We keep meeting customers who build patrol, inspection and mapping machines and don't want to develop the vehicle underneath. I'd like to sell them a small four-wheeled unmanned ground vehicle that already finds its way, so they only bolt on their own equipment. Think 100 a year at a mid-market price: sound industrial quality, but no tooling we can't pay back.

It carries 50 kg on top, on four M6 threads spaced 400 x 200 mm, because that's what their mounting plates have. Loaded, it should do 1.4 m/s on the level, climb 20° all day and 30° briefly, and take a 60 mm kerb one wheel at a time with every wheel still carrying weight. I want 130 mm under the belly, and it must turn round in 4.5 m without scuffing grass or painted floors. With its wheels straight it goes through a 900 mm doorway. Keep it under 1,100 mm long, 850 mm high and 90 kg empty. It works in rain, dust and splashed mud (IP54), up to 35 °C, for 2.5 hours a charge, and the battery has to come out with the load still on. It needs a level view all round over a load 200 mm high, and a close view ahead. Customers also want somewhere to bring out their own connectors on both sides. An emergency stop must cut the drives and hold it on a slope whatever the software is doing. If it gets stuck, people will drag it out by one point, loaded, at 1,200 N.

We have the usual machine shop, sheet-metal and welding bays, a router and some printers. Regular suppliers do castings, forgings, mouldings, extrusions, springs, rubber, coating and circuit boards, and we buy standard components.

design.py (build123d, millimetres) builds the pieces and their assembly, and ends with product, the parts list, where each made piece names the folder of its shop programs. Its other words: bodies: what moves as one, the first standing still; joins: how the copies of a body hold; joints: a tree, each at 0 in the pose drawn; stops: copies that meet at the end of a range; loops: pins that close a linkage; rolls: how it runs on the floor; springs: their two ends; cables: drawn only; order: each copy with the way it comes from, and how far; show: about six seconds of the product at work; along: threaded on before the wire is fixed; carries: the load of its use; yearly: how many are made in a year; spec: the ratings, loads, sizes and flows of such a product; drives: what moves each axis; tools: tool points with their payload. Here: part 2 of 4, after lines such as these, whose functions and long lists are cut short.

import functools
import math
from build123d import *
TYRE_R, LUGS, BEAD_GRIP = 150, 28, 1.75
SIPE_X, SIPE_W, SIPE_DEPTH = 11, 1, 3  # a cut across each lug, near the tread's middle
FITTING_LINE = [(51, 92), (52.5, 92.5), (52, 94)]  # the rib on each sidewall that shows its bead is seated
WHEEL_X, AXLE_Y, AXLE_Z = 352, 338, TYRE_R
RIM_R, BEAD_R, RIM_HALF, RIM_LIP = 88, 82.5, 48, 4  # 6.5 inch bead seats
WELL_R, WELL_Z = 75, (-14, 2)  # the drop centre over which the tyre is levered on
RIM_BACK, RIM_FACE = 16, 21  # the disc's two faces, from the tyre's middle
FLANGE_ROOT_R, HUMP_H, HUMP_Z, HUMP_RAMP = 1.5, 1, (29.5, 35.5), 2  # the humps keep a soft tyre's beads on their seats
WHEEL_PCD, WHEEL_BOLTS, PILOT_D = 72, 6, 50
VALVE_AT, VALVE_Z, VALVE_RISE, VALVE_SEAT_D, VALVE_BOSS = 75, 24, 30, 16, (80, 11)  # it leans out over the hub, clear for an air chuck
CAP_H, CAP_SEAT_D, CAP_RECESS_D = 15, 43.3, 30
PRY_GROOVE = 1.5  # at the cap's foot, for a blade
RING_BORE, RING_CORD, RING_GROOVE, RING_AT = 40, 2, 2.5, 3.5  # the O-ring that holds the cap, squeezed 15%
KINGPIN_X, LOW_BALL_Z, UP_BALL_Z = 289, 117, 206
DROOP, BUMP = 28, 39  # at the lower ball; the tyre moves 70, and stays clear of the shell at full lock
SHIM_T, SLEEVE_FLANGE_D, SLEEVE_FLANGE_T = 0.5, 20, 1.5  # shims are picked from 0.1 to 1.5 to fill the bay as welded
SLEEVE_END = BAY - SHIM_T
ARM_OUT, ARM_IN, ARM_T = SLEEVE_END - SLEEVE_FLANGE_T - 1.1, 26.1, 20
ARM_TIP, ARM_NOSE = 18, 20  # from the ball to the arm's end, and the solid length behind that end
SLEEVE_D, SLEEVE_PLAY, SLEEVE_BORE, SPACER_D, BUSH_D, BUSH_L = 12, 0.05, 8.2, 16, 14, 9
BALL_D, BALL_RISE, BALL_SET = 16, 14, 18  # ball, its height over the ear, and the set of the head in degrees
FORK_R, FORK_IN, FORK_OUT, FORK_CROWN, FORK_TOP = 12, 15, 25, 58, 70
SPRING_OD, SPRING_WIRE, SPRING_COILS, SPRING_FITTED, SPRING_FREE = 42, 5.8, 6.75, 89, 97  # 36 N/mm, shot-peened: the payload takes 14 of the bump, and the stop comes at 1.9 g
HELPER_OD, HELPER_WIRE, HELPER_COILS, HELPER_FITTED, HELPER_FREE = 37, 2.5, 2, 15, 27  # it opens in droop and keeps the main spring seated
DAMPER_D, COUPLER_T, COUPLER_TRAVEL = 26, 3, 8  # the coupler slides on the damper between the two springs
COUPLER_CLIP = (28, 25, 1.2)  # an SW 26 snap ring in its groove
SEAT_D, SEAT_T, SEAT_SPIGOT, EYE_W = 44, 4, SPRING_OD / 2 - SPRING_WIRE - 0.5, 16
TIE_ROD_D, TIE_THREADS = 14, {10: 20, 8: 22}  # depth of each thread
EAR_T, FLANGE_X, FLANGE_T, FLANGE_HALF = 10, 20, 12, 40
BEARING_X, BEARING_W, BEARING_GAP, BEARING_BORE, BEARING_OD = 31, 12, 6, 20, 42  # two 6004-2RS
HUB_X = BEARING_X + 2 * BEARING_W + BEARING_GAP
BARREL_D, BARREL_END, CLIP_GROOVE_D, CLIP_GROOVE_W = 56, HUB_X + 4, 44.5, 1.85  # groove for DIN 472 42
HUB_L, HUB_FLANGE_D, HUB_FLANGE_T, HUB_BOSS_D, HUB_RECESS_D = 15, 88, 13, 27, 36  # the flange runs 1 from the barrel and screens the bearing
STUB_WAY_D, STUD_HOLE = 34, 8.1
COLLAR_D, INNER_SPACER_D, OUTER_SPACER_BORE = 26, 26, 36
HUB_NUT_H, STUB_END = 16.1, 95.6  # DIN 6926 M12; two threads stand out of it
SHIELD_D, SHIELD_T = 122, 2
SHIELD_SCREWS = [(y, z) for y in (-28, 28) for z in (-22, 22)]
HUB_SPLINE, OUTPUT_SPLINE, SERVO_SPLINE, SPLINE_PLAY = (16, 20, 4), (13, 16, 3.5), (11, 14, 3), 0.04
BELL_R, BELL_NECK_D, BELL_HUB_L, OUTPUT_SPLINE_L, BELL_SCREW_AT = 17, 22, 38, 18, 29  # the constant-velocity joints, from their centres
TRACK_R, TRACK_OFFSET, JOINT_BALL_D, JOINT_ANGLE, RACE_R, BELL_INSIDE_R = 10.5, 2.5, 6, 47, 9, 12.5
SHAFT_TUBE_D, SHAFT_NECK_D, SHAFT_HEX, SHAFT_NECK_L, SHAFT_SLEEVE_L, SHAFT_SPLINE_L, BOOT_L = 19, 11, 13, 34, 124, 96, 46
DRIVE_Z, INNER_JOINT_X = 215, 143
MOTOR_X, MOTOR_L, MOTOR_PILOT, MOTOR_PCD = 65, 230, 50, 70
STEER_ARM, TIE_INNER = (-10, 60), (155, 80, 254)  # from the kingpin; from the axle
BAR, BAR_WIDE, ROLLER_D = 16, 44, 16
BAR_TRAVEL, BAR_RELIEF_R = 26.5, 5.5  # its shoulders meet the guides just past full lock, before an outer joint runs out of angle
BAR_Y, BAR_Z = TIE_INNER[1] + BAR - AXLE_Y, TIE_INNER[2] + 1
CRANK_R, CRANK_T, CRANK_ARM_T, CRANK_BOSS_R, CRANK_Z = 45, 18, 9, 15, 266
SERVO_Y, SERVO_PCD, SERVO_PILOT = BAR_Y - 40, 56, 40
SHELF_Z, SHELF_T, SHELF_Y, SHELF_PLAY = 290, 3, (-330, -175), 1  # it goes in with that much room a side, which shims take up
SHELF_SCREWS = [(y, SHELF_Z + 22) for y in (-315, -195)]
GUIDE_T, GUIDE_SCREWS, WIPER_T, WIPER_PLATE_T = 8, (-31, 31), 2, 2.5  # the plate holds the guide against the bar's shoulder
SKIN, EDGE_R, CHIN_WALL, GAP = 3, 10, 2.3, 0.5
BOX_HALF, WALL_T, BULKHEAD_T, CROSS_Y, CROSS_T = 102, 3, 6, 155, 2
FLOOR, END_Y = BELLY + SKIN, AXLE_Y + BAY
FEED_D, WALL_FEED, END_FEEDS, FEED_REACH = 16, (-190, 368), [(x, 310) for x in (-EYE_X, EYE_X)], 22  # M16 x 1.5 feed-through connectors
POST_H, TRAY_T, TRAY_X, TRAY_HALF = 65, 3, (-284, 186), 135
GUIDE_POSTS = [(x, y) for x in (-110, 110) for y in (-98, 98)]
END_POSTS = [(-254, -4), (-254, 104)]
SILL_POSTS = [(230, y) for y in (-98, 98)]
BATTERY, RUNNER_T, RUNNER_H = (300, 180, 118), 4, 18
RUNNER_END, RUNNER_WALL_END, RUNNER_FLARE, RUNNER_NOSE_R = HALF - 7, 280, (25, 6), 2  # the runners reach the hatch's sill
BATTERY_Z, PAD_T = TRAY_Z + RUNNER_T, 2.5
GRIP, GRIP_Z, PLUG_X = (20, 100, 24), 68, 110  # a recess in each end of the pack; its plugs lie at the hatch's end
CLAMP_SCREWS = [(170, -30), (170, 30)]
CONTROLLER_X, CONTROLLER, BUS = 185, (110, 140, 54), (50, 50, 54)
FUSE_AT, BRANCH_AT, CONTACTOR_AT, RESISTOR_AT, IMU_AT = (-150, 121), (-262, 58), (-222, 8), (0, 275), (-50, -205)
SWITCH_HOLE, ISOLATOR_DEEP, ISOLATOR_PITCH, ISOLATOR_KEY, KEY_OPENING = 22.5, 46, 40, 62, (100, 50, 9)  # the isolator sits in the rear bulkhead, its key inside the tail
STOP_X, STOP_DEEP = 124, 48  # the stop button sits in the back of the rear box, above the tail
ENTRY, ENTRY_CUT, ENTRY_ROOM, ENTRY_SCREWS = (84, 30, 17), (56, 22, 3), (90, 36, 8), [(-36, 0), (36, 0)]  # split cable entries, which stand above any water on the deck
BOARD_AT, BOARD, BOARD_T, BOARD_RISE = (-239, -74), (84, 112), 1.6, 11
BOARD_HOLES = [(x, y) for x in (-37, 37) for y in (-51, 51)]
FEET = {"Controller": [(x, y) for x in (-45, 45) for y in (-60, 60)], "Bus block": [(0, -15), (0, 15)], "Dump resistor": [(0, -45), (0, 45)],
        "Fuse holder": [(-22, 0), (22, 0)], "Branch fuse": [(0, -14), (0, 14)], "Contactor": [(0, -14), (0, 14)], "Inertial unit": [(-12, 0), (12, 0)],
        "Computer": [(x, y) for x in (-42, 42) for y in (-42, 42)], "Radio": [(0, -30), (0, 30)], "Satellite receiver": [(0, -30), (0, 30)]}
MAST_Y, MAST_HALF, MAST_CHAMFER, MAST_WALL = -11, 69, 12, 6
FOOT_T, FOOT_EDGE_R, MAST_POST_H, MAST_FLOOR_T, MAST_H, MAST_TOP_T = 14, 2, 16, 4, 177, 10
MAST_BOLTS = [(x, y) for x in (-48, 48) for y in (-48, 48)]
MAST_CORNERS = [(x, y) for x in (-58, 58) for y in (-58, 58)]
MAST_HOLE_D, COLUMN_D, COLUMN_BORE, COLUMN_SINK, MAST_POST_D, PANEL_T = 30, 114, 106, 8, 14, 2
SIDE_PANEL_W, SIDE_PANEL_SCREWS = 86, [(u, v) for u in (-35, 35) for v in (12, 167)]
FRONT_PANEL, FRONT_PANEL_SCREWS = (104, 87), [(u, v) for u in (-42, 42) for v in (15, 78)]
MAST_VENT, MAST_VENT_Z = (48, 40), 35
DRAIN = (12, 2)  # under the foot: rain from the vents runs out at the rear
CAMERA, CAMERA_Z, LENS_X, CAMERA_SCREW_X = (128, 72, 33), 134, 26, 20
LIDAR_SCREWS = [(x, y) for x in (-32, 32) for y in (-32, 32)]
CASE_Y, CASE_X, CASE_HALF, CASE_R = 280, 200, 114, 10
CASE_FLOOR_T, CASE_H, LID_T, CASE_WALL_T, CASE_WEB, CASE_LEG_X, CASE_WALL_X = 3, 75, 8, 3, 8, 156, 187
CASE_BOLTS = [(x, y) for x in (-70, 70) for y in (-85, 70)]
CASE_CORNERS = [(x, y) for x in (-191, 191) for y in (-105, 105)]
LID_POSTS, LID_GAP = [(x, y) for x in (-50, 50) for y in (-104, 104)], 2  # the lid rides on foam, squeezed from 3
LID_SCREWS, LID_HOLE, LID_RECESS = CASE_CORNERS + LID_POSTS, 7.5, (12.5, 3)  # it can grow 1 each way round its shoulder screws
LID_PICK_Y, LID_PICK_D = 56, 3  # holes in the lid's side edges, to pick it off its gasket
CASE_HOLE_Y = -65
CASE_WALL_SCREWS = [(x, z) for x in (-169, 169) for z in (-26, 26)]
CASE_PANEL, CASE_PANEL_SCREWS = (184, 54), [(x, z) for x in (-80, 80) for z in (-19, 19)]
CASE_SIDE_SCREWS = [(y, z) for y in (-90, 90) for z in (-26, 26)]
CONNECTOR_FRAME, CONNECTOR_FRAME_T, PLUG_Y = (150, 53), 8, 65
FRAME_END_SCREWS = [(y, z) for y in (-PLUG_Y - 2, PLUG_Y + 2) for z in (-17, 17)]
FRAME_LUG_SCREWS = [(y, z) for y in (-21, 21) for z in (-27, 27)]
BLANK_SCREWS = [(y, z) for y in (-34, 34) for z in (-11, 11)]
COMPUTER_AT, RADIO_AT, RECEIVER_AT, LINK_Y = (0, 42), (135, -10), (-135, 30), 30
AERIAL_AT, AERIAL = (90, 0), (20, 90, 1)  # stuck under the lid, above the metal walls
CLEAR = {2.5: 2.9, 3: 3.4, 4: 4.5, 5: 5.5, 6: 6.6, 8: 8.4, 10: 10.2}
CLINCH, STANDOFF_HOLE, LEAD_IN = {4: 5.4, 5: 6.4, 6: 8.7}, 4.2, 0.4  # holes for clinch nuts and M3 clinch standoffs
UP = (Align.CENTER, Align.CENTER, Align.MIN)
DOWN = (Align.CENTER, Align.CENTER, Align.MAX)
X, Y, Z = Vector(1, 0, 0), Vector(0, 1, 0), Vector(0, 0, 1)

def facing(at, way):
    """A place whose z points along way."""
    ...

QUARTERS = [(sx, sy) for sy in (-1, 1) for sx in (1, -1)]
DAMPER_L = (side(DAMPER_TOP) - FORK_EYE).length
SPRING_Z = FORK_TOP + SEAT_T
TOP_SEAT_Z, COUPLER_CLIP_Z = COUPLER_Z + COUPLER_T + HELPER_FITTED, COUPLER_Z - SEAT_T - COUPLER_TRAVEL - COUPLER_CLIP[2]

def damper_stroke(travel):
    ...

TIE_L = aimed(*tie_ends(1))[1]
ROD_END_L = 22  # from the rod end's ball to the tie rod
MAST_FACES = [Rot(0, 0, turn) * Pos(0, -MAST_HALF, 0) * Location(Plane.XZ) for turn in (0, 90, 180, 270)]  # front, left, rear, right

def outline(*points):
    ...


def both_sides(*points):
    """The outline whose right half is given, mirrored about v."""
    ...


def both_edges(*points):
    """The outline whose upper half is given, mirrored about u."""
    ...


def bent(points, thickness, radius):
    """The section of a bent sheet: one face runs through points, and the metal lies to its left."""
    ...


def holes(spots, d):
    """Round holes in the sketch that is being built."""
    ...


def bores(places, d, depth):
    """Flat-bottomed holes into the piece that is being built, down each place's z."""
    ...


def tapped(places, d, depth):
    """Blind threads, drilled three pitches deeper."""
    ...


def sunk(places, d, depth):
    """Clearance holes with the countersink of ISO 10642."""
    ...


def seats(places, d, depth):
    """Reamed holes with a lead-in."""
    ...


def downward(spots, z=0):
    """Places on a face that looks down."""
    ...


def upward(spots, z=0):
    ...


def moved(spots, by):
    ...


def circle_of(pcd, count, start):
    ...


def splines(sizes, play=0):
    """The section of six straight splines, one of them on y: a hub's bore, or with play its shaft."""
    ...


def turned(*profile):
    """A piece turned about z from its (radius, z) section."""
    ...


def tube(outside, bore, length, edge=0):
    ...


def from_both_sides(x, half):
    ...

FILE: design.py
EAR_Z = (LOW_BALL_Z - BALL_RISE - AXLE_Z, UP_BALL_Z - BALL_RISE - AXLE_Z)  # the ears' upper faces


@functools.cache
def make_left_knuckle():
    """For the front left and the rear right corner; x runs outward from the kingpin."""
    back, low, top, (sx, sy) = FLANGE_X + FLANGE_T, EAR_Z[0], EAR_Z[1], STEER_ARM
    with BuildPart() as knuckle:
        with BuildSketch(Plane.YZ.offset(FLANGE_X)):
            flank = [(16, low - EAR_T, 0), (16, low + 6, 8), (FLANGE_HALF, -26, 22)]
            add(outline(*flank, (FLANGE_HALF, top - EAR_T, 8), (FLANGE_HALF + 9, top - EAR_T), (FLANGE_HALF + 9, top), (-FLANGE_HALF, top), *[(-y, z, r) for y, z, r in flank[::-1]]))
        extrude(amount=FLANGE_T)
        with BuildSketch(Plane.YZ.offset(back)):
            Circle(BARREL_D / 2)
        extrude(amount=BARREL_END - back)
        with BuildSketch(Plane.XY.offset(low)):
            add(both_edges((back, 16), (FLANGE_X, 16), (-13, 13, 12)))
        extrude(amount=-EAR_T)
        with BuildSketch(Plane.XY.offset(top)):  # the upper ear runs on as the steering arm
            add(outline((back, -FLANGE_HALF), (FLANGE_X, -FLANGE_HALF), (-13, -9, 13), (sx - 13, sy + 11, 10), (sx + 8, sy + 11, 10), (back, FLANGE_HALF + 9)))
        extrude(amount=-EAR_T)
        mouth = facing((BARREL_END, 0, 0), X)
        bores([mouth], STUB_WAY_D, BARREL_END - FLANGE_X)
        bores([mouth], BEARING_OD, BARREL_END - BEARING_X)  # H7 seat for two 6004
        bores([facing((HUB_X + CLIP_GROOVE_W, 0, 0), X)], CLIP_GROOVE_D, CLIP_GROOVE_W)
        with Locations(mouth):
            Cone(BEARING_OD / 2, BEARING_OD / 2 + 0.5, 0.5, align=DOWN, mode=Mode.SUBTRACT)
        bores([facing((back, y, z), X) for y, z in SHIELD_SCREWS], 4, FLANGE_T)
        bores([Pos(0, 0, low), Pos(0, 0, top), Pos(sx, sy, top)], STUD_HOLE, EAR_T)
    return knuckle.part


def make_right_knuckle():
    with BuildPart() as knuckle:
        add(make_left_knuckle())
        mirror(about=Plane.XZ, mode=Mode.REPLACE)
    return knuckle.part


def make_dust_shield():
    with BuildPart() as shield:
        with BuildSketch():
            Circle(SHIELD_D / 2)
            holes([(0, 0)], BARREL_D + 0.6)
            holes(SHIELD_SCREWS, CLEAR[4])
        extrude(amount=SHIELD_T)
    return shield.part


HUB_FACE = WHEEL_X + RIM_BACK - KINGPIN_X - HUB_X
HUB_TOP = HUB_FACE + RIM_FACE - RIM_BACK + 7
RING_Z = HUB_FACE + RIM_FACE - RIM_BACK + RING_AT


def make_hub():
    r, pilot, seat, step = HUB_FLANGE_D / 2, PILOT_D / 2 - 0.05, CAP_SEAT_D / 2, HUB_FACE + RIM_FACE - RIM_BACK - 0.2
    bore, section = HUB_SPLINE[0] / 2, splines(HUB_SPLINE)
    with BuildPart() as hub:
        add(turned((bore + LEAD_IN, 0), (HUB_BOSS_D / 2, 0), (HUB_BOSS_D / 2, HUB_FACE - HUB_FLANGE_T), (r, HUB_FACE - HUB_FLANGE_T), (r, HUB_FACE), (pilot, HUB_FACE),
                   (pilot, step - 0.5), (pilot - 0.5, step), (seat, step), (seat, HUB_TOP - 0.5), (seat - 0.5, HUB_TOP), (HUB_RECESS_D / 2, HUB_TOP), (HUB_RECESS_D / 2, HUB_L),
                   (bore, HUB_L), (bore, LEAD_IN)))
        with BuildSketch(Plane.XY.offset(RING_Z)):
            Circle(pilot)
            Circle(RING_BORE / 2, mode=Mode.SUBTRACT)
        extrude(amount=RING_GROOVE / 2, both=True, mode=Mode.SUBTRACT)
        extrude(section, amount=HUB_L, mode=Mode.SUBTRACT)
        bores(upward(circle_of(WHEEL_PCD, WHEEL_BOLTS, 90), HUB_FACE), 8, HUB_FLANGE_T)
    return hub.part


def make_inner_spacer():
    return tube(INNER_SPACER_D, BEARING_BORE + 0.2, BEARING_GAP, 0.3)


def make_outer_spacer():
    return tube(BEARING_OD - 0.2, OUTER_SPACER_BORE, BEARING_GAP, 0.3)


def make_pivot_sleeve():
    """Two meet in the middle of each pivot; their flanges spread the bolt's 9.4 kN over the plates at 45 MPa."""
    r, bore, flange, under = (SLEEVE_D - SLEEVE_PLAY) / 2, SLEEVE_BORE / 2, SLEEVE_FLANGE_D / 2, SLEEVE_END - SLEEVE_FLANGE_T
    return turned((bore, 0), (r - 0.5, 0), (r, 0.5), (r, under), (flange, under), (flange, SLEEVE_END - 0.5), (flange - 0.5, SLEEVE_END), (bore, SLEEVE_END))


def make_fork_sleeve():
    return tube(SLEEVE_D - SLEEVE_PLAY, SLEEVE_BORE, 2 * ARM_OUT, 0.5)


def make_damper_spacer():
    return tube(SPACER_D, SLEEVE_D + 0.1, SLEEVE_END - SLEEVE_FLANGE_T - EYE_W / 2 - 0.2, 0.5)


def make_damper_fork():
    """z runs up the damper; the legs pass either side of the half-shaft."""
    with BuildPart() as fork:
        with BuildSketch(Plane.YZ):
            add(both_sides((FORK_IN, FORK_CROWN, 6), (FORK_IN, -FORK_R), (FORK_OUT, -FORK_R), (FORK_OUT, FORK_TOP, 8)))
        extrude(amount=FORK_R, both=True)
        with BuildSketch(Plane.XZ):
            SlotCenterPoint((0, FORK_TOP / 2), (0, 0), 2 * FORK_R)
        extrude(amount=FORK_OUT, both=True, mode=Mode.INTERSECT)
        seats(from_both_sides(0, FORK_OUT), BUSH_D, FORK_OUT)
        bores([Pos(0, 0, FORK_TOP)], 10, FORK_TOP - FORK_CROWN)
    return fork.part


def make_spring_seat():
    bore, top = CLEAR[10] / 2, 2 * SEAT_T
    return turned((bore, 0), (SEAT_D / 2, 0), (SEAT_D / 2, SEAT_T), (SEAT_SPIGOT, SEAT_T), (SEAT_SPIGOT, top - 0.5), (SEAT_SPIGOT - 0.5, top), (bore, top))


def make_spring():
    """The room that the coil takes as fitted."""
    return tube(SPRING_OD, SPRING_OD - 2 * SPRING_WIRE, SPRING_FITTED)


def make_helper_spring():
    """The room that the coil takes as fitted."""
    return tube(HELPER_OD, HELPER_OD - 2 * HELPER_WIRE, HELPER_FITTED)


def make_spring_coupler():
    """The robot's weight holds its sleeve against the damper's spigot, so that the helper never goes solid."""
    bore, top = DAMPER_D / 2 + 0.1, COUPLER_T + HELPER_FITTED - SEAT_T
    return turned((bore, -SEAT_T), (SEAT_SPIGOT - 0.5, -SEAT_T), (SEAT_SPIGOT, 0.5 - SEAT_T), (SEAT_SPIGOT, 0), (SPRING_OD / 2, 0), (SPRING_OD / 2, COUPLER_T),
                  (SEAT_SPIGOT, COUPLER_T), (SEAT_SPIGOT, top - 0.5), (SEAT_SPIGOT - 0.5, top), (bore, top))


TIE_ROD_L = round(TIE_L - ARM_TIP - ROD_END_L)


def make_tie_rod():
    with BuildPart() as rod:
        add(tube(TIE_ROD_D, 0, TIE_ROD_L, 0.5))
        tapped([Pos(0, 0, TIE_ROD_L)], 10, TIE_THREADS[10])
        tapped(downward([(0, 0)]), 8, TIE_THREADS[8])
        bores([facing((0, TIE_ROD_D / 2, TIE_ROD_L / 2), Y)], 4, TIE_ROD_D)  # a pin holds it here while the toe is locked
    return rod.part


RIM_FRONT = [(PILOT_D / 2, RIM_FACE), (44, RIM_FACE, 3), (47, 25, 3), (52, 25, 3), (58, 9, 4), (74, 9, 4), (75.5, 38, 4), (77.5, 40, 2), (78, RIM_HALF, 2)]
RIM_REAR = [(79, -RIM_HALF, 2), (78.3, -22, 6), (71.5, -16, 6), (71, 4, 4), (54, 4, 4), (47, RIM_BACK, 2), (PILOT_D / 2, RIM_BACK)]
BEAD_SEAT = [(BEAD_R, RIM_HALF - RIM_LIP, FLANGE_ROOT_R), (BEAD_R, HUMP_Z[1]), (BEAD_R + HUMP_H, HUMP_Z[1] - HUMP_RAMP), (BEAD_R + HUMP_H, HUMP_Z[0] + HUMP_RAMP), (BEAD_R, HUMP_Z[0])]
VALVE = Pos(-VALVE_AT, 0, VALVE_Z) * Rot(0, 90 - VALVE_RISE, 0)


def valve_boss():
    """Cast on the dish's wall, with draft."""
    (at, radius), floor = VALVE_BOSS, RIM_FRONT[5][1] - 1
    with BuildPart() as boss:
        with Locations((-at, 0, floor)):
            Cone(radius, radius - 0.6, VALVE_Z - floor, align=UP)
        Cylinder(at, VALVE_Z, align=UP, mode=Mode.INTERSECT)
    return boss.part


def make_rim():
    """z points outboard from the tyre's middle. The wall is 4.7 under the outer flange and 3.6 under the inner one."""
    lip, (rear, front) = RIM_HALF - RIM_LIP, WELL_Z
    bed = [*BEAD_SEAT, (BEAD_R, front), (WELL_R, front), (WELL_R, rear), (BEAD_R, rear), *[(p[0], -p[1], *p[2:]) for p in BEAD_SEAT[::-1]]]
    with BuildPart() as rim:
        add(turned(*RIM_FRONT, (RIM_R, RIM_HALF, 1.5), (RIM_R, lip), *bed, (RIM_R, -lip), (RIM_R, -RIM_HALF, 1.5), *RIM_REAR))
        add(valve_boss())
        bores(upward(circle_of(WHEEL_PCD, WHEEL_BOLTS, 90), RIM_FACE), 9, RIM_FACE - RIM_BACK)
        bores([VALVE * Pos(0, 0, VALVE_SEAT_D)], VALVE_SEAT_D, VALVE_SEAT_D)  # spot face for the valve's O-ring
        bores([VALVE], 8, RIM_R - VALVE_AT)  # M8 x 1
    return rim.part


def make_hub_cap():
    r, seat = PILOT_D / 2, CAP_SEAT_D / 2 + 0.05
    return turned((seat + 0.6, 0), (r - PRY_GROOVE, 0), (r - PRY_GROOVE, PRY_GROOVE), (r, PRY_GROOVE), (r, CAP_H, 2), (CAP_RECESS_D / 2, CAP_H),
                  (CAP_RECESS_D / 2, CAP_H - 1), (0, CAP_H - 1), (0, CAP_H - 3), (seat, CAP_H - 3), (seat, 1.2))


# ================================================================ steering
BAR_END, GUIDE_FACE = TIE_INNER[0] + 11, (2 * GUIDE_SCREWS[1] + 14, BAR + 18, 5)
BAR_SHOULDER = BOX_HALF - WALL_T - BAR_TRAVEL


def make_steering_bar():
    """Each shoulder is relieved at its root, so that it meets the guide flat and no fillet wedges in the way."""
    with BuildPart() as bar:
        with BuildSketch():
            half = [(BAR_SHOULDER, BAR_WIDE / 2, 0.5), (BAR_SHOULDER, BAR / 2), (BAR_END, BAR / 2, 2)]
            add(both_edges(*[(-p[0], *p[1:]) for p in half[::-1]], *half))
            with GridLocations(2 * BAR_SHOULDER, BAR + 2 * BAR_RELIEF_R, 2, 2):
                Circle(BAR_RELIEF_R, mode=Mode.SUBTRACT)
            SlotOverall(ROLLER_D + 14, ROLLER_D + 0.1, rotation=90, mode=Mode.SUBTRACT)
        extrude(amount=BAR / 2, both=True)
        bores([facing((sx * TIE_INNER[0], BAR / 2, TIE_INNER[2] - BAR_Z), Y) for sx in (1, -1)], CLEAR[8], BAR)
    return bar.part


def make_bar_guide():
    play = BAR + 0.2
    with BuildPart() as guide:
        with BuildSketch():
            RectangleRounded(*GUIDE_FACE)
            holes([(y, 0) for y in GUIDE_SCREWS], CLEAR[4])
        extrude(amount=GUIDE_T)
        with BuildSketch():
            RectangleRounded(BAR_WIDE + 3.7, BAR + 7.7, 3)
        extrude(amount=-WALL_T)
        with BuildSketch():  # drilled corners let the square bar through
            Rectangle(play, play)
            with GridLocations(BAR - 2, BAR - 2, 2, 2):
                Circle(3)
        extrude(amount=GUIDE_T, both=True, mode=Mode.SUBTRACT)
    return guide.part


def guide_facing(opening, thickness):
    with BuildPart() as sheet:
        with BuildSketch():
            RectangleRounded(*GUIDE_FACE)
            Rectangle(opening, opening, mode=Mode.SUBTRACT)
            holes([(y, 0) for y in GUIDE_SCREWS], CLEAR[4])
        extrude(amount=thickness)
    return sheet.part


def make_bar_wiper():
    return guide_facing(BAR - 0.2, WIPER_T)


def make_wiper_plate():
    return guide_facing(BAR + 5, WIPER_PLATE_T)


CRANK_SCREW_Z = (CRANK_T + CRANK_ARM_T) / 2


def make_bellcrank():
    section = splines(SERVO_SPLINE)
    with BuildPart() as crank:
        with BuildSketch():
            add(both_sides((18, -17, 15), (11, CRANK_R + 11, 10)))
        extrude(amount=CRANK_ARM_T)
        Cylinder(CRANK_BOSS_R, CRANK_T, align=UP)
        seats([Pos(0, 0, CRANK_T)], SERVO_SPLINE[0], CRANK_T)
        seats(downward([(0, CRANK_R)]), 6, CRANK_ARM_T)  # H7, for the stud of the KR16 roller
        extrude(section, amount=CRANK_T, mode=Mode.SUBTRACT)
        bores([facing((0, -CRANK_BOSS_R, CRANK_SCREW_Z), -Y)], 5, CRANK_BOSS_R)
    return crank.part


def make_servo_shelf():
    x, rise = BOX_HALF - WALL_T - SHELF_PLAY, 32
    with BuildPart() as shelf:
        with BuildSketch(Plane.XZ.offset(-SHELF_Y[0])):
            add(bent([(-x, rise), (-x, 0), (x, 0), (x, rise)], SHELF_T, 4))
        extrude(amount=SHELF_Y[0] - SHELF_Y[1])
        bores([Pos(0, SERVO_Y, SHELF_T)], SERVO_PILOT + 0.2, SHELF_T)
        bores(upward(moved(circle_of(SERVO_PCD, 4, 45), (0, SERVO_Y)), SHELF_T), CLEAR[5], SHELF_T)
        bores(upward(moved(FEET["Inertial unit"], IMU_AT), SHELF_T), CLEAR[4], SHELF_T)
        bores([facing((sx * x, y, z - SHELF_Z), X * sx) for sx in (1, -1) for y, z in SHELF_SCREWS], CLINCH[5], SHELF_T)
    return shelf.part


# ================================================================ battery tray and board
TRAY_UNITS = {"Fuse holder": FUSE_AT, "Branch fuse": BRANCH_AT, "Contactor": CONTACTOR_AT}
TRAY_SCREWS = [p for name, at in TRAY_UNITS.items() for p in moved(FEET[name], at)]


def make_battery_tray():
    with BuildPart() as tray:
        with BuildSketch():
            with Locations((sum(TRAY_X) / 2, 0)):
                RectangleRounded(TRAY_X[1] - TRAY_X[0], 2 * TRAY_HALF, 8)
            with Locations((-72, 0), (72, 0)):
                RectangleRounded(124, 150, 12, mode=Mode.SUBTRACT)
            with Locations((0, TRAY_HALF), (0, -TRAY_HALF)):  # room for the motors
                RectangleRounded(2 * MOTOR_X + 66, 48, 8, mode=Mode.SUBTRACT)
            holes(GUIDE_POSTS + END_POSTS, CLEAR[5])
            holes(TRAY_SCREWS, CLEAR[4])
            holes([(sx * x, y) for x, y in CLAMP_SCREWS for sx in (1, -1)], CLINCH[5])
            holes(moved(BOARD_HOLES, BOARD_AT), STANDOFF_HOLE)
        extrude(amount=-TRAY_T)
    return tray.part


def make_battery_guide():
    """The rear one. Its wall flares and its runner is rounded where the pack comes in."""
    edge, start, (run, flare) = BATTERY[1] / 2 + GAP, 5 - BATTERY[0] / 2, RUNNER_FLARE
    back = [(RUNNER_WALL_END, edge + 15), (start, edge + 15)]
    with BuildPart() as guide:
        with BuildSketch():
            add(outline((start, edge - 12), (RUNNER_END, edge - 12), (RUNNER_END, edge + flare), (RUNNER_WALL_END, edge + flare, 6), *back))
        extrude(amount=RUNNER_T)
        fillet(guide.edges().filter_by(Axis.Y).group_by(Axis.X)[-1].sort_by(Axis.Z)[-1], RUNNER_NOSE_R)
        with BuildSketch():
            add(outline((start, edge), (RUNNER_WALL_END - run, edge), (RUNNER_WALL_END, edge + flare), *back))
        extrude(amount=RUNNER_H)
        bores(upward([p for p in GUIDE_POSTS + SILL_POSTS if p[1] > 0], RUNNER_H), CLEAR[5], RUNNER_H)
    return guide.part


def make_front_battery_guide():
    with BuildPart() as guide:
        add(make_battery_guide())
        mirror(about=Plane.XZ, mode=Mode.REPLACE)
    return guide.part


CLAMP_LIP, CLAMP_HALF = BATTERY[0] / 2 - GRIP[0] + 2, GRIP[1] / 2 - 5


def make_battery_clamp():
    """Its lip presses on the floor of the pack's grip; it is low enough to pass the hatch."""
    x, top = BATTERY[0] / 2 + 1, RUNNER_T + GRIP_Z + PAD_T
    with BuildPart() as clamp:
        with BuildSketch(Plane.XZ):
            add(bent([(CLAMP_LIP, top), (x, top), (x, 0), (CLAMP_SCREWS[0][0] + 12, 0)], SKIN, 4))
        extrude(amount=CLAMP_HALF, both=True)
        bores(upward(CLAMP_SCREWS, SKIN), CLEAR[5], SKIN)
    return clamp.part


def make_clamp_pad():
    with BuildPart() as pad:
        with BuildSketch():
            RectangleRounded(12, 2 * CLAMP_HALF - 4, 3)
        extrude(amount=-3)  # squeezed to PAD_T
    return pad.part


def make_clamp_shoe():
    """Under the far clamp: the pack slides in under its ramp, and is squeezed only by the near clamp's pad."""
    with BuildPart() as shoe:
        with BuildSketch(Plane.XZ):
            add(outline((-6, 0), (-6, -1), (1, -PAD_T), (6, -PAD_T), (6, 0)))
        extrude(amount=CLAMP_HALF - 2, both=True)
    return shoe.part


def make_safety_board():
    with BuildPart() as board:
        with BuildSketch():
            Rectangle(*BOARD)
            holes(BOARD_HOLES, 3.2)
        extrude(amount=BOARD_T)
    return board.part


# ================================================================ mast
def octagon(half, chamfer):
    return both_sides((half - chamfer, -half), (half, chamfer - half), (half, half - chamfer), (half - chamfer, half))


def make_mast_foot():
    with BuildPart() as foot:
        with BuildSketch():
            add(octagon(MAST_HALF + 3, MAST_CHAMFER))
            RectangleRounded(*ENTRY_ROOM, mode=Mode.SUBTRACT)
            holes(MAST_BOLTS, CLEAR[6])
        extrude(amount=FOOT_T)
        fillet(foot.faces().sort_by(Axis.Z)[-1].outer_wire().edges(), FOOT_EDGE_R)
        bores([Pos(0, 0, FOOT_T)], COLUMN_D + 0.4, COLUMN_SINK)  # the column's seat
        Box(DRAIN[0], 2 * MAST_HALF, DRAIN[1], align=(Align.CENTER, Align.MIN, Align.MIN), mode=Mode.SUBTRACT)
    return foot.part


def make_mast_column():
    return tube(COLUMN_D, COLUMN_BORE, MAST_POST_H + COLUMN_SINK, 0.5)


def make_mast_post():
    return tube(MAST_POST_D, CLEAR[6], MAST_POST_H, 0.5)


def make_mast_floor():
    with BuildPart() as floor:
        with BuildSketch():
            add(octagon(MAST_HALF - 1, MAST_CHAMFER - 2))
            holes([(0, 0)], MAST_HOLE_D)
            holes(MAST_BOLTS, CLEAR[6])
        extrude(amount=-MAST_FLOOR_T)
        sunk(downward(MAST_CORNERS, -MAST_FLOOR_T), 4, MAST_FLOOR_T)
    return floor.part


MAST_INSIDE = (MAST_HALF - MAST_WALL, 19)


def make_mast_housing():
    front = MAST_FACES[0]
    with BuildPart() as housing:
        with BuildSketch():
            add(octagon(MAST_HALF, MAST_CHAMFER))
            add(octagon(*MAST_INSIDE), mode=Mode.SUBTRACT)
        extrude(amount=MAST_H)
        for face in MAST_FACES[1:]:
            with BuildSketch(Plane(face)):
                Rectangle(SIDE_PANEL_W + 1, 2 * MAST_H + 2)
            extrude(amount=-PANEL_T, mode=Mode.SUBTRACT)
            with BuildSketch(Plane(face)):
                with Locations((0, MAST_H / 2 - 4)):
                    RectangleRounded(MAST_VENT[0] + 9, MAST_H - 30, 6)
            extrude(amount=-MAST_WALL, mode=Mode.SUBTRACT)
            bores([face * p for p in upward(SIDE_PANEL_SCREWS)], 4, MAST_WALL)
        with BuildSketch(Plane(front)):
            RectangleRounded(FRONT_PANEL[0] + 1, 2 * FRONT_PANEL[1] + 1, 5.5)
        extrude(amount=-PANEL_T, mode=Mode.SUBTRACT)
        with BuildSketch(Plane(front)):
            with Locations((0, 46)):
                RectangleRounded(66, 60, 6)
        extrude(amount=-MAST_WALL, mode=Mode.SUBTRACT)
        bores([front * p for p in upward(FRONT_PANEL_SCREWS)], 4, MAST_WALL)
        bores([front * Pos(0, CAMERA_Z, 0)], 20, MAST_WALL)
        bores([front * Pos(sx * CAMERA_SCREW_X, CAMERA_Z, 0) for sx in (1, -1)], CLEAR[4], MAST_WALL)
        tapped(upward(MAST_CORNERS, MAST_H) + downward(MAST_CORNERS), 4, 12)
    return housing.part


def make_mast_top():
    with BuildPart() as top:
        with BuildSketch():
            add(octagon(MAST_HALF, MAST_CHAMFER))
            holes([(0, 0)], MAST_HOLE_D)
            holes(LIDAR_SCREWS, CLEAR[4])
        extrude(amount=MAST_TOP_T)
        sunk(upward(MAST_CORNERS, MAST_TOP_T), 4, MAST_TOP_T)
    return top.part


def make_mast_side_panel():
    with BuildPart() as panel:
        with BuildSketch():
            with Locations((0, MAST_H / 2)):
                RectangleRounded(SIDE_PANEL_W, MAST_H - 1, 1)
            with Locations((0, MAST_VENT_Z)):
                RectangleRounded(*MAST_VENT, 5, mode=Mode.SUBTRACT)
            holes(SIDE_PANEL_SCREWS, CLEAR[4])
        extrude(amount=-PANEL_T)
    return panel.part


def make_vent_mesh():
    with BuildPart() as mesh:
        with BuildSketch():
            RectangleRounded(MAST_VENT[0] + 8, MAST_VENT[1] + 7, 6)
            with GridLocations(11.5, 5.6, 4, 7):
                SlotOverall(9.5, 3.2, mode=Mode.SUBTRACT)
        extrude(amount=-PANEL_T)
    return mesh.part


def make_mast_front_panel():
    w, h = FRONT_PANEL
    with BuildPart() as panel:
        with BuildSketch():
            add(both_sides((w / 2, GAP, 1), (w / 2, h, 5)))
            holes(FRONT_PANEL_SCREWS, CLEAR[4])
        extrude(amount=-PANEL_T)
    return panel.part


# ================================================================ rear box
CASE_UNITS = {"Computer": COMPUTER_AT, "Radio": RADIO_AT, "Satellite receiver": RECEIVER_AT}
CASE_UNIT_SCREWS = [p for name, at in CASE_UNITS.items() for p in moved(FEET[name], at)]
CASE_SIDE_HALF, CASE_POST, CASE_RECESS, LID_EDGE_R = CASE_HALF - CASE_R - 2, CASE_HALF - CASE_WALL_T - 10, (124, 68), 2


def make_box_floor():
    with BuildPart() as floor:
        with BuildSketch():
            RectangleRounded(2 * CASE_X, 2 * CASE_HALF, CASE_R)
            holes(CASE_BOLTS, CLEAR[6])
            with Locations((0, CASE_HOLE_Y)):  # round the cable entry; it also drains the box, outside the tub
                RectangleRounded(*ENTRY_ROOM, mode=Mode.SUBTRACT)
        extrude(amount=CASE_FLOOR_T)
        sunk(downward(LID_SCREWS + CASE_UNIT_SCREWS), 4, CASE_FLOOR_T)
    return floor.part

def make_box_end():
    """z looks out of the box's side, y is up."""
    leg, rebate, inside = CASE_LEG_X - CASE_X, CASE_WALL_X - CASE_X, CASE_POST
    with BuildPart() as end:
        with BuildSketch(Plane.XZ):
            add(both_sides((CASE_SIDE_HALF, -PANEL_T), (CASE_SIDE_HALF, 0), (CASE_HALF, 0, CASE_R), (CASE_HALF, rebate), (CASE_HALF - CASE_WALL_T, rebate),
                           (CASE_HALF - CASE_WALL_T, leg), (inside, leg), (inside, -CASE_WEB)))
        extrude(amount=CASE_H / 2, both=True)
        with BuildSketch():
            RectangleRounded(54, 22, 6)
        extrude(amount=-CASE_WEB, mode=Mode.SUBTRACT)
        bores(upward(CASE_SIDE_SCREWS + FRAME_END_SCREWS + FRAME_LUG_SCREWS), 4, CASE_WEB)
        bores(upward(BLANK_SCREWS), 3, CASE_WEB)
        bores([facing((su * (CASE_HALF - CASE_WALL_T), z, x - CASE_X), X * su) for x, z in CASE_WALL_SCREWS if x > 0 for su in (1, -1)], 4, 10)
        tapped([facing((y, sv * CASE_H / 2, x - CASE_X), Y * sv) for x, y in CASE_CORNERS if x > 0 for sv in (1, -1)], 4, 11)
    return end.part


def make_box_wall():
    with BuildPart() as wall:
        with BuildSketch():
            Rectangle(2 * CASE_WALL_X - 0.6, CASE_H - 0.4)
            RectangleRounded(140, 32, 6, mode=Mode.SUBTRACT)  # service opening
            holes(CASE_WALL_SCREWS, CLEAR[4])
            holes(CASE_PANEL_SCREWS, CLINCH[5])
        extrude(amount=-CASE_WALL_T)
    return wall.part


def make_box_rear_wall():
    with BuildPart() as wall:
        add(make_box_wall())
        bores([Pos(-STOP_X, 0, 0)], SWITCH_HOLE, CASE_WALL_T)
    return wall.part


def make_box_panel():
    with BuildPart() as panel:
        with BuildSketch():
            RectangleRounded(*CASE_PANEL, 7)
            holes(CASE_PANEL_SCREWS, CLEAR[5])
        extrude(amount=SKIN)
    return panel.part


def make_box_strap():
    with BuildPart() as strap:
        with BuildSketch():
            RectangleRounded(26, 64, 6)
            holes([(0, z) for _, z in CASE_WALL_SCREWS[:2]], CLEAR[4])
        extrude(amount=1)
    return strap.part


def make_box_side_panel():
    with BuildPart() as panel:
        with BuildSketch():
            Rectangle(2 * CASE_SIDE_HALF - 0.6, CASE_H - 0.4)
            RectangleRounded(*CASE_RECESS, 4, mode=Mode.SUBTRACT)
            holes(CASE_SIDE_SCREWS + FRAME_END_SCREWS, CLEAR[4])
        extrude(amount=-PANEL_T)
    return panel.part


def make_connector_frame():
    w, h = CONNECTOR_FRAME
    lug = [(38, h / 2, 3.5), (38, h / 2 + 6.5, 3)]
    with BuildPart() as frame:
        with BuildSketch():
            add(both_sides(*[(u, -v, r) for u, v, r in lug[::-1]], (w / 2, -h / 2, 7), (w / 2, h / 2, 7), *lug))
        extrude(amount=CONNECTOR_FRAME_T)
        with BuildSketch():  # a land that reaches through the side panel's recess
            add(both_sides(*[(u, -v, r) for u, v, r in lug[::-1]], (56, -h / 2, 4), (56, h / 2, 4), *lug))
        extrude(amount=-PANEL_T)
        with BuildSketch():
            RectangleRounded(96, 38, 4)
            with Locations((PLUG_Y, 0), (-PLUG_Y, 0)):
                Circle(6)
        extrude(amount=CONNECTOR_FRAME_T, both=True, mode=Mode.SUBTRACT)
        bores(upward(FRAME_END_SCREWS + FRAME_LUG_SCREWS, CONNECTOR_FRAME_T), CLEAR[4], CONNECTOR_FRAME_T + PANEL_T)
    return frame.part


def make_connector_blank():
    with BuildPart() as blank:
        with BuildSketch():
            RectangleRounded(84, 35, 3)
            holes(BLANK_SCREWS, CLEAR[3])
        extrude(amount=PANEL_T)
    return blank.part


def make_box_lid():
    """Of plastic, so that the aerials under it work."""
    with BuildPart() as lid:
        with BuildSketch():
            RectangleRounded(2 * CASE_X, 2 * CASE_HALF, CASE_R)
        extrude(amount=LID_T)
        fillet(lid.edges().group_by(Axis.Z)[-1], LID_EDGE_R)
        bores(upward(LID_SCREWS, LID_T), LID_HOLE, LID_T)
        bores(upward(LID_SCREWS, LID_T), *LID_RECESS)
        bores([facing((sx * CASE_X, sy * LID_PICK_Y, LID_T / 2), X * sx) for sx, sy in QUARTERS], LID_PICK_D, LID_T / 2)
    return lid.part


def make_lid_gasket():
    x, y = CASE_X - CASE_WEB, CASE_HALF - 6
    with BuildPart() as gasket:
        with BuildSketch():
            RectangleRounded(2 * (CASE_X - GAP), 2 * (CASE_HALF - GAP), CASE_R - GAP)
            add(both_sides((x - 12, -y), (x - 12, 12 - y), (x, 12 - y), (x, y - 12), (x - 12, y - 12), (x - 12, y)), mode=Mode.SUBTRACT)
            holes(CASE_CORNERS, LID_HOLE)
        extrude(amount=-3)
    return gasket.part


# ================================================================ bought: standard parts
def cap_screw(d, length):
    """ISO 4762."""
    head = {3: 5.5, 4: 7, 5: 8.5, 6: 10, 8: 13}[d] / 2
    with BuildPart() as screw:
        add(turned((0, -length), (d / 2 - 0.4, -length), (d / 2, 0.4 - length), (d / 2, 0), (head, 0), (head, 0.9 * d), (head - 0.1 * d, d), (0, d)))
        add(hex_socket(0.78 * d, d, 0.55 * d), mode=Mode.SUBTRACT)
    return screw.part


def button_screw(d, length):
    """ISO 7380."""
    head, high = {3: 5.7, 4: 7.6, 5: 9.5, 6: 10.5}[d] / 2, 0.55 * d
    with BuildPart() as screw:
        add(turned((0, -length), (d / 2, -length), (d / 2, 0), (head, 0), (head, 0.15 * high), (0.85 * head, 0.5 * high), (0.45 * head, high), (0, high)))
        add(hex_socket(0.62 * d, high, 0.35 * d), mode=Mode.SUBTRACT)
    return screw.part


def sunk_screw(d, length):
    """ISO 10642."""
    with BuildPart() as screw:
        add(turned((0, -length), (d / 2, -length), (d / 2, -0.62 * d), (1.12 * d, 0), (0, 0)))
        add(hex_socket(0.62 * d, 0, 0.44 * d), mode=Mode.SUBTRACT)
    return screw.part


def make_lid_screw():
    """Its shoulder seats on the box and leaves the lid free to slide."""
    shoulder = LID_T - LID_RECESS[1] + LID_GAP
    with BuildPart() as screw:
        add(turned((0, -shoulder - 8), (2, -shoulder - 8), (2, -shoulder), (2.75, -shoulder), (2.75, 0), (5, 0), (5, 2.5, 0.5), (0, 2.5)))
        add(hex_socket(3, 2.5, 2.5), mode=Mode.SUBTRACT)
    return screw.part


def set_screw(d, length):
    """ISO 4026."""
    with BuildPart() as screw:
        add(turned((0, -length), (d / 2 - 0.6, -length), (d / 2, 0.6 - length), (d / 2, 0), (0, 0)))
        add(hex_socket(d / 2, 0, 2), mode=Mode.SUBTRACT)
    return screw.part


def hex_socket(flats, top, depth):
    with BuildPart() as socket:
        with BuildSketch(Plane.XY.offset(top)):
            RegularPolygon(flats / 2, 6, major_radius=False)
        extrude(amount=-depth)
    return socket.part


def nut(d, flats, high, collar=0, flange=0):
    with BuildPart() as piece:
        add(hex_socket(flats, high, high))
        if collar:
            Cylinder(0.44 * flats, collar, align=UP)
        if flange:
            Cylinder(flange / 2, 2, align=UP)
        Hole(d / 2)
    return piece.part


def clinch_nut(d):
    body, high = {4: (7.9, 2), 5: (8.7, 2), 6: (11, 4)}[d]
    return turned((d / 2, -0.9), (CLINCH[d] / 2, -0.9), (CLINCH[d] / 2, 0), (body / 2, 0), (body / 2, high), (d / 2, high))


def o_ring(bore, cord):
    with BuildPart() as ring:
        Torus((bore + cord) / 2, cord / 2)
    return ring.part


def make_feed_through():
    """A sealed connector with a keyed M12 socket at each end; z looks out of the tub."""
    with BuildPart() as connector:
        add(turned((0, -FEED_REACH), (6.5, -FEED_REACH), (6.5, -11), (FEED_D / 2, -11), (FEED_D / 2, 0), (7.5, 0), (7.5, FEED_REACH, 1), (0, FEED_REACH)))
        add(hex_socket(20, 4, 4))
    return connector.part


def cable_entry(lanes):
    """A frame with a gasket under it, whose halves clamp a split grommet round each lead; the plugs pass before it is shut."""
    with BuildPart() as frame:
        with BuildSketch():
            RectangleRounded(*ENTRY[:2], 5)
            holes([(x, 0) for x in lanes], 5)
            holes(ENTRY_SCREWS, CLEAR[4])
        extrude(amount=ENTRY[2])
    return frame.part


def make_bush():
    return turned((SLEEVE_D / 2, 1 - BUSH_L), (BUSH_D / 2, 1 - BUSH_L), (BUSH_D / 2, 0), (10, 0), (10, 1), (SLEEVE_D / 2 + 0.5, 1), (SLEEVE_D / 2, 0.5))


def make_coupler_circlip():
    with BuildPart() as ring:
        add(tube(*COUPLER_CLIP))
        with Locations((0, DAMPER_D / 2, 0)):
            Box(3, 6, 6, mode=Mode.SUBTRACT)
    return ring.part


def make_circlip():
    with BuildPart() as clip:
        add(tube(CLIP_GROOVE_D, 37, 1.75))
        with Locations((0, 20, 0)):
            Box(9, 12, 4, mode=Mode.SUBTRACT)
    return clip.part


# ================================================================ bought: running gear
@functools.cache
def make_tyre():
    """Its axis is x; the chevrons point forward over the top. The beads are drawn free, tighter than their seats."""
    lip = RIM_HALF - RIM_LIP
    wall = [(lip, BEAD_R - BEAD_GRIP), (lip, RIM_R + 0.5), (RIM_HALF + 2, RIM_R + 2, 3), *FITTING_LINE, (59, 108, 34), (54, 127), (55, 128), (53.5, 130), (47, 138, 14), (22, TYRE_R - 7, 90)]
    room = [(20, TYRE_R - 13, 60), (46, 130, 14), (52, 108, 20), (lip - 7, RIM_R + 5, 6), (lip - 8, BEAD_R - BEAD_GRIP)]
    with BuildPart() as tread:  # what the lugs are cut from
        with BuildSketch():
            add(both_sides((20, TYRE_R - 10), (45, 135), (50, 130.5), (55, 130.5), (54, 141), (26, TYRE_R, 110)))
        revolve(axis=Axis.X)
    with BuildPart() as lug:
        with BuildSketch(Plane.XY.offset(120)):
            add(outline((-3, -31), (3, -39), (28, -15, 50), (60, -8), (60, 9), (26, 1, 55)))
        extrude(amount=40)
        add(tread.part, mode=Mode.INTERSECT)
        with Locations(facing((SIPE_X - SIPE_W / 2, 0, 0), X)):
            add(tube(2 * TYRE_R + 2, 2 * (TYRE_R - SIPE_DEPTH), SIPE_W), mode=Mode.SUBTRACT)
    with BuildPart() as carcass:
        with BuildSketch():
            add(outline(*wall, *[(-p[0], *p[1:]) for p in wall[::-1]], *[(-p[0], *p[1:]) for p in room[::-1]], *room))
        revolve(axis=Axis.X)
    pair = [(0.25, lug.part), (0.75, lug.part.mirror(Plane.YZ))]
    return carcass.part.fuse(*[Rot(360 * (k + shift) / LUGS, 0, 0) * piece for k in range(LUGS) for shift, piece in pair])


VALVE_RING = (8, 1.5, 1.15)  # bore, cord, and the depth of its recess: squeezed 23%


def make_tyre_valve():
    """z points away from its seat."""
    recess = VALVE_RING[2]
    with BuildPart() as valve:
        add(turned((0, -6), (4, -6), (4, recess), (6, recess), (6, 0), (7, 0), (7, 2.5), (3.85, 2.5), (3.85, 13), (4.6, 13), (4.6, 22, 1.5), (0, 22)))
        add(hex_socket(10, 7, 4.5))
        bores([facing((0, 0, -6), -Z)], 3, 25)
    return valve.part


def ball_housing(shank):
    """The ball lies at the origin, the M10 shank points to -x, and the head is set over by BALL_SET."""
    with BuildPart() as housing:
        with Locations(Rot(0, -BALL_SET, 0)):
            add(turned((0, -4), (11, -4), (11, 11, 4), (0, 11)))
        with Locations(facing((-ARM_TIP, 0, 0), X)):
            Cylinder(7, ARM_TIP - 8, align=UP)
            Cylinder(5, shank, align=DOWN)
        Sphere(BALL_D / 2 + 0.05, mode=Mode.SUBTRACT)
    return housing.part


STUD_END = BALL_RISE + EAR_T + 10


def make_ball_stud():
    with BuildPart() as stud:
        Sphere(BALL_D / 2)
        Cylinder(4, STUD_END, align=DOWN)
        add(hex_socket(12, 3 - BALL_RISE, 3))
    return stud.part


def make_rod_end():
    with BuildPart() as housing:
        Cylinder(12, 8, rotation=(90, 0, 0))
        with Locations(facing((9, 0, 0), X)):
            Cylinder(4, ROD_END_L + 9, align=UP)
        Sphere(BALL_D / 2 + 0.55, mode=Mode.SUBTRACT)
    return housing.part


def make_rod_end_ball():
    with BuildPart() as ball:
        Sphere(BALL_D / 2 + 0.5)
        Cylinder(5.2, BAR)
        Hole(4.05)
        Box(30, 30, BAR, mode=Mode.INTERSECT)
    return ball.part


def ball_track():
    """A ball's way in either race: an arc about a point that is offset toward the shank."""
    with BuildPart() as track:
        with Locations(facing((0, 0, TRACK_OFFSET), Y)):
            Torus(math.hypot(TRACK_R, TRACK_OFFSET), JOINT_BALL_D / 2 + 0.03)
        Box(2 * BELL_R, BELL_R, BELL_R, mode=Mode.INTERSECT)
    return track.part


def bell(length):
    """The outer race of a constant-velocity joint; its neck runs along z."""
    swing, track = math.radians(JOINT_ANGLE), ball_track()
    with BuildPart() as race:
        Sphere(BELL_R)
        Cylinder(BELL_NECK_D / 2, length, align=UP)
        Sphere(BELL_INSIDE_R, mode=Mode.SUBTRACT)
        split(bisect_by=Plane.XY.offset(-6), keep=Keep.TOP)
        with Locations((0, 0, SHAFT_NECK_D / 2 / math.sin(swing))):  # the mouth, in which the shaft swings
            Cone(BELL_R * math.tan(swing), 0, BELL_R, align=DOWN, mode=Mode.SUBTRACT)
        add(track, mode=Mode.SUBTRACT)
    return race.part


def make_inner_joint():
    section = Pos(0, 0, BELL_HUB_L) * splines(OUTPUT_SPLINE)
    with BuildPart() as joint:
        add(bell(BELL_HUB_L))
        with Locations((0, 0, BELL_HUB_L)):
            Cylinder(COLLAR_D / 2, OUTPUT_SPLINE_L, align=DOWN)
        extrude(section, amount=-OUTPUT_SPLINE_L - 0.5, mode=Mode.SUBTRACT)
        bores([facing((0, -COLLAR_D / 2, BELL_SCREW_AT), -Y)], 5, COLLAR_D / 2)
    return joint.part


def make_outer_joint():
    """Its stub is the wheel's axle: k5 journals for two 6004, the hub's splines, and M12."""
    section, journal, root = Pos(0, 0, HUB_X - 0.5) * splines(HUB_SPLINE, SPLINE_PLAY), BEARING_BORE / 2, BEARING_X - 6
    with BuildPart() as joint:
        add(bell(root))
        add(turned((0, root), (COLLAR_D / 2, root), (COLLAR_D / 2, BEARING_X), (journal, BEARING_X), (journal, HUB_X - 0.5), (6, HUB_X - 0.5), (6, STUB_END - 0.5), (5.5, STUB_END), (0, STUB_END)))
        extrude(section, amount=HUB_L - 1)
    return joint.part


def make_joint_ball():
    with BuildPart() as ball:
        Sphere(JOINT_BALL_D / 2)
    return ball.part


def make_joint_cage():
    """Only its window round that ball, which lies at the origin; z points away from the joint's centre"""
    with BuildPart() as window:
        Cylinder(JOINT_BALL_D / 2 + 0.8, JOINT_BALL_D)
        with Locations((0, 0, -TRACK_R)):
            Sphere(BELL_INSIDE_R - 0.03, mode=Mode.INTERSECT)
            Sphere(RACE_R + 0.03, mode=Mode.SUBTRACT)
        Sphere(JOINT_BALL_D / 2 + 0.03, mode=Mode.SUBTRACT)
    return window.part


def make_joint_boot():
    """It keeps the grease in the joint and the slide. Drawn straight on its shaft"""
    folds = [(13, 19, 1), (10.5, 22.5, 1), (13, 26, 1), (10.5, 29.5, 1), (12.5, 33, 1), (10.8, 36.5)]
    with BuildPart() as boot:
        Sphere(BELL_R + 1.3)
        add(turned((0, 14), (11, 14), (11, 16), *folds, (10.8, BOOT_L - 6), (11.5, BOOT_L - 6), (11.5, BOOT_L), (0, BOOT_L)))
        Sphere(BELL_R + 0.05, mode=Mode.SUBTRACT)
        Cylinder(SHAFT_TUBE_D / 2 + 0.02, BOOT_L, align=UP, mode=Mode.SUBTRACT)
        split(bisect_by=Plane.XY.offset(-1), keep=Keep.TOP)
    return boot.part


def inner_race():
    """The end of a half-shaft, which runs along z."""
    track = ball_track()
    with BuildPart() as race:
        Sphere(RACE_R)
        Cylinder(SHAFT_NECK_D / 2, SHAFT_NECK_L, align=UP)
        add(track, mode=Mode.SUBTRACT)
    return race.part


def make_shaft_sleeve():
    with BuildPart() as sleeve:
        add(inner_race())
        with Locations((0, 0, SHAFT_SLEEVE_L)):
            Cylinder(SHAFT_TUBE_D / 2, SHAFT_SLEEVE_L - SHAFT_NECK_L, align=DOWN)
        add(hex_socket(SHAFT_HEX + 0.1, SHAFT_SLEEVE_L, 80), mode=Mode.SUBTRACT)
    return sleeve.part


def make_shaft_spline():
    with BuildPart() as spline:
        add(inner_race())
        add(hex_socket(SHAFT_HEX, SHAFT_SPLINE_L, SHAFT_SPLINE_L - SHAFT_NECK_L + 4))
    return spline.part


PISTON_Z, PISTON_T = 136, 8
ROD_THREAD = (FORK_CROWN + 1, SPRING_Z + SEAT_T)


def make_damper_body():
    """Drawn as it stands, from the lower eye up. The piston meets the ends of its bore at full droop and full bump."""
    seat, low, r = TOP_SEAT_Z, PISTON_Z + damper_stroke(-DROOP), DAMPER_D / 2
    with BuildPart() as body:
        add(turned((6.05, low - 7), (r - 1, low - 7), (r, low - 6), (r, seat - SEAT_T), (SEAT_SPIGOT, seat - SEAT_T), (SEAT_SPIGOT, seat), (SEAT_D / 2, seat), (SEAT_D / 2, seat + 5, 1),
                   (7, seat + 7), (7, DAMPER_L - 8), (0, DAMPER_L - 8), (0, PISTON_Z + PISTON_T + damper_stroke(BUMP)), (10.5, PISTON_Z + PISTON_T + damper_stroke(BUMP)), (10.5, low), (6.05, low)))
        with Locations((0, 0, COUPLER_CLIP_Z)):
            add(tube(*COUPLER_CLIP), mode=Mode.SUBTRACT)
        with Locations(facing((0, 0, DAMPER_L), Y)):
            Cylinder(12, EYE_W)
            Cylinder(SLEEVE_D / 2, EYE_W, mode=Mode.SUBTRACT)
    return body.part


def make_damper_rod():
    start, shoulder = ROD_THREAD
    return turned((0, start), (5, start), (5, shoulder), (8, shoulder), (8, shoulder + 6), (6, shoulder + 6), (6, PISTON_Z), (10.45, PISTON_Z), (10.45, PISTON_Z + PISTON_T), (0, PISTON_Z + PISTON_T))


MOTOR_FACE = BOX_HALF - WALL_T
MOTOR_PLUGS = (MOTOR_X + 11, MOTOR_X - 11)  # phases; Hall sensors, encoder and brake


def make_gearmotor():
    """The output lies on x. Along y follow the bevel head, the planetary stages, the motor, its brake and its encoder."""
    along = lambda y: facing((MOTOR_X, y, 0), Y)
    with BuildPart() as case:
        with BuildSketch(Plane.YZ.offset(MOTOR_FACE)):
            RectangleRounded(64, 64, 5)
        extrude(amount=-66)
        with Locations(facing((MOTOR_FACE, 0, 0), X)):
            Cylinder(MOTOR_PILOT / 2, 3, align=UP)
        with BuildSketch(Plane(along(82))):
            add(octagon(30, 6))
        extrude(amount=98)
        for y, radius, length in ((32, 30, 42), (74, 26, 8), (180, 29, 30), (210, 25, MOTOR_L - 218)):
            with Locations(along(y)):
                Cylinder(radius, length, align=UP)
        with Locations(*[facing((x, MOTOR_L, 0), Y) for x in MOTOR_PLUGS]):
            Cylinder(8, 8, align=DOWN)
        bores([facing((MOTOR_FACE + 3, 0, 0), X)], 20.1, 40)
        bores([facing((MOTOR_FACE, y, z), X) for y, z in circle_of(MOTOR_PCD, 4, 45)], 5, 12)
    return case.part


def splined_shaft(sizes, start, collar, length):
    section = Pos(0, 0, collar) * splines(sizes, SPLINE_PLAY)
    with BuildPart() as shaft:
        add(turned((0, start), (10, start), (10, collar), (0, collar)))
        extrude(section, amount=length)
    return shaft.part


def make_gear_output():
    return splined_shaft(OUTPUT_SPLINE, MOTOR_FACE - 36.9, INNER_JOINT_X - BELL_HUB_L, OUTPUT_SPLINE_L)


SERVO_H = 108


def make_servo():
    with BuildPart() as case:
        add(turned((10.05, -3), (SERVO_PILOT / 2, -3), (SERVO_PILOT / 2, 0), (34, 0), (34, 44), (31, 44), (31, 92), (27, 92), (27, SERVO_H, 3), (0, SERVO_H), (0, 25), (10.05, 25)))
        with Locations((0, 28, 76)):
            Box(36, 18, 18)
        bores(downward(circle_of(SERVO_PCD, 4, 45)), 5, 10)
    return case.part


def make_servo_output():
    """z points down from the servo's face."""
    drop = SHELF_Z + SHELF_T - CRANK_Z
    return splined_shaft(SERVO_SPLINE, -24.9, drop - CRANK_T, CRANK_T)


def make_roller():
    """KR16: roller 16 x 11, side plate 12.5, stud 6 x 16."""
    return turned((0, -11.6), (ROLLER_D / 2, -11.6), (ROLLER_D / 2, -0.6), (6.25, -0.6), (6.25, 0), (3, 0), (3, 16), (0, 16))


# ================================================================ bought: electrics and sensors
def unit(name, size, sockets=(), radius=4):
    """A cased unit on a tapped base; sockets are (middle of the mouth, the way it looks, diameter)."""
    with BuildPart() as case:
        with BuildSketch():
            RectangleRounded(*size[:2], radius)
        extrude(amount=size[2])
        for at, out, d in sockets:
            with Locations(facing(at, out)):
                Cylinder(d / 2, 8, align=DOWN)
        bores(downward(FEET[name]), 4, 9)
    return case.part


LEAD_Z, LOW_LEAD_Z = DRIVE_Z - FLOOR, 12


def make_controller():
    """The left one; its motor and supply terminals look at the robot's middle."""
    x, y = -CONTROLLER[0] / 2 - 5, CONTROLLER[1] / 2 + 5
    sockets = [((x, s * v, LEAD_Z), -X, d) for s in (1, -1) for v, d in ((6, 10), (24, 11), (46, 14))] + [((x, s * 58, LOW_LEAD_Z), -X, 10) for s in (1, -1)]
    with BuildPart() as case:
        add(unit("Controller", CONTROLLER, sockets + [((0, s * y, 30), Y * s, 11) for s in (1, -1)]))
        with Locations((6, 0, CONTROLLER[2])):
            with GridLocations(10, 0, 9, 1):
                Box(6, CONTROLLER[1], 10, align=DOWN, mode=Mode.SUBTRACT)
    return case.part


def make_bus_block():
    return unit("Bus block", BUS, [((s * 30, v, LEAD_Z), X * s, 10) for s in (1, -1) for v in (-6, 6)] + [((u, s * 30, LEAD_Z), Y * s, 11) for s in (1, -1) for u in (-10, 10)])


def make_dump_resistor():
    return unit("Dump resistor", (40, 120, 22), [((0, -65, LOW_LEAD_Z), -Y, 9)], 2)


def make_fuse_holder():
    return unit("Fuse holder", (64, 24, 30), [((s * 37, 0, 17), X * s, 12) for s in (1, -1)])


def make_isolator():
    """z looks out of the bulkhead; the body lies behind it, and the key stands in the threaded bush."""
    with BuildPart() as switch:
        with BuildSketch(Plane.XY.offset(-BULKHEAD_T)):
            RectangleRounded(ISOLATOR_PITCH + 20, 40, 10)
        extrude(amount=BULKHEAD_T + 6 - ISOLATOR_DEEP)
        with Locations(*[(sx * ISOLATOR_PITCH / 2, 0, -ISOLATOR_DEEP) for sx in (1, -1)]):
            Cylinder(6, 6, align=UP)
        add(turned((0, -BULKHEAD_T), (11, -BULKHEAD_T), (11, 9), (6, 9), (6, ISOLATOR_KEY - 16), (0, ISOLATOR_KEY - 16)))
        with Locations((0, 0, ISOLATOR_KEY)):
            Box(6, 20, 18, align=DOWN)
    return switch.part


def make_branch_fuse():
    return unit("Branch fuse", (24, 44, 24), [((0, v, 29), Z, 8) for v in (-10, 10)])


def make_contactor():
    return unit("Contactor", (46, 46, 56), [((u, v, 61), Z, d) for u, v, d in ((-9, 9, 12), (11, 9, 12), (0, -12, 8))] + [((-28, 0, 45), -X, 8)], 18)


def make_inertial_unit():
    return unit("Inertial unit", (38, 38, 22), [((0, 24, 12), Y, 9)])


def make_computer():
    with BuildPart() as case:
        add(unit("Computer", (112, 112, 54), [((s * 61, -12, 18), X * s, 9) for s in (1, -1)], 6))
        with Locations((0, -56, 32)):
            Box(50, 10, 12)
        with Locations((0, 0, 54)):
            with GridLocations(9, 0, 11, 1):
                Box(5, 112, 10, align=DOWN, mode=Mode.SUBTRACT)
    return case.part


def make_radio():
    return unit("Radio", (64, 96, 34), [((-37, LINK_Y - RADIO_AT[1], 18), -X, 9), ((15, 0, 39), Z, 8)])


def make_aerial():
    with BuildPart() as aerial:
        Box(*AERIAL, align=DOWN)
    return aerial.part


def make_satellite_receiver():
    return unit("Satellite receiver", (64, 80, 44), [((37, 0, 18), X, 9), ((0, 0, 49), Z, 54)])
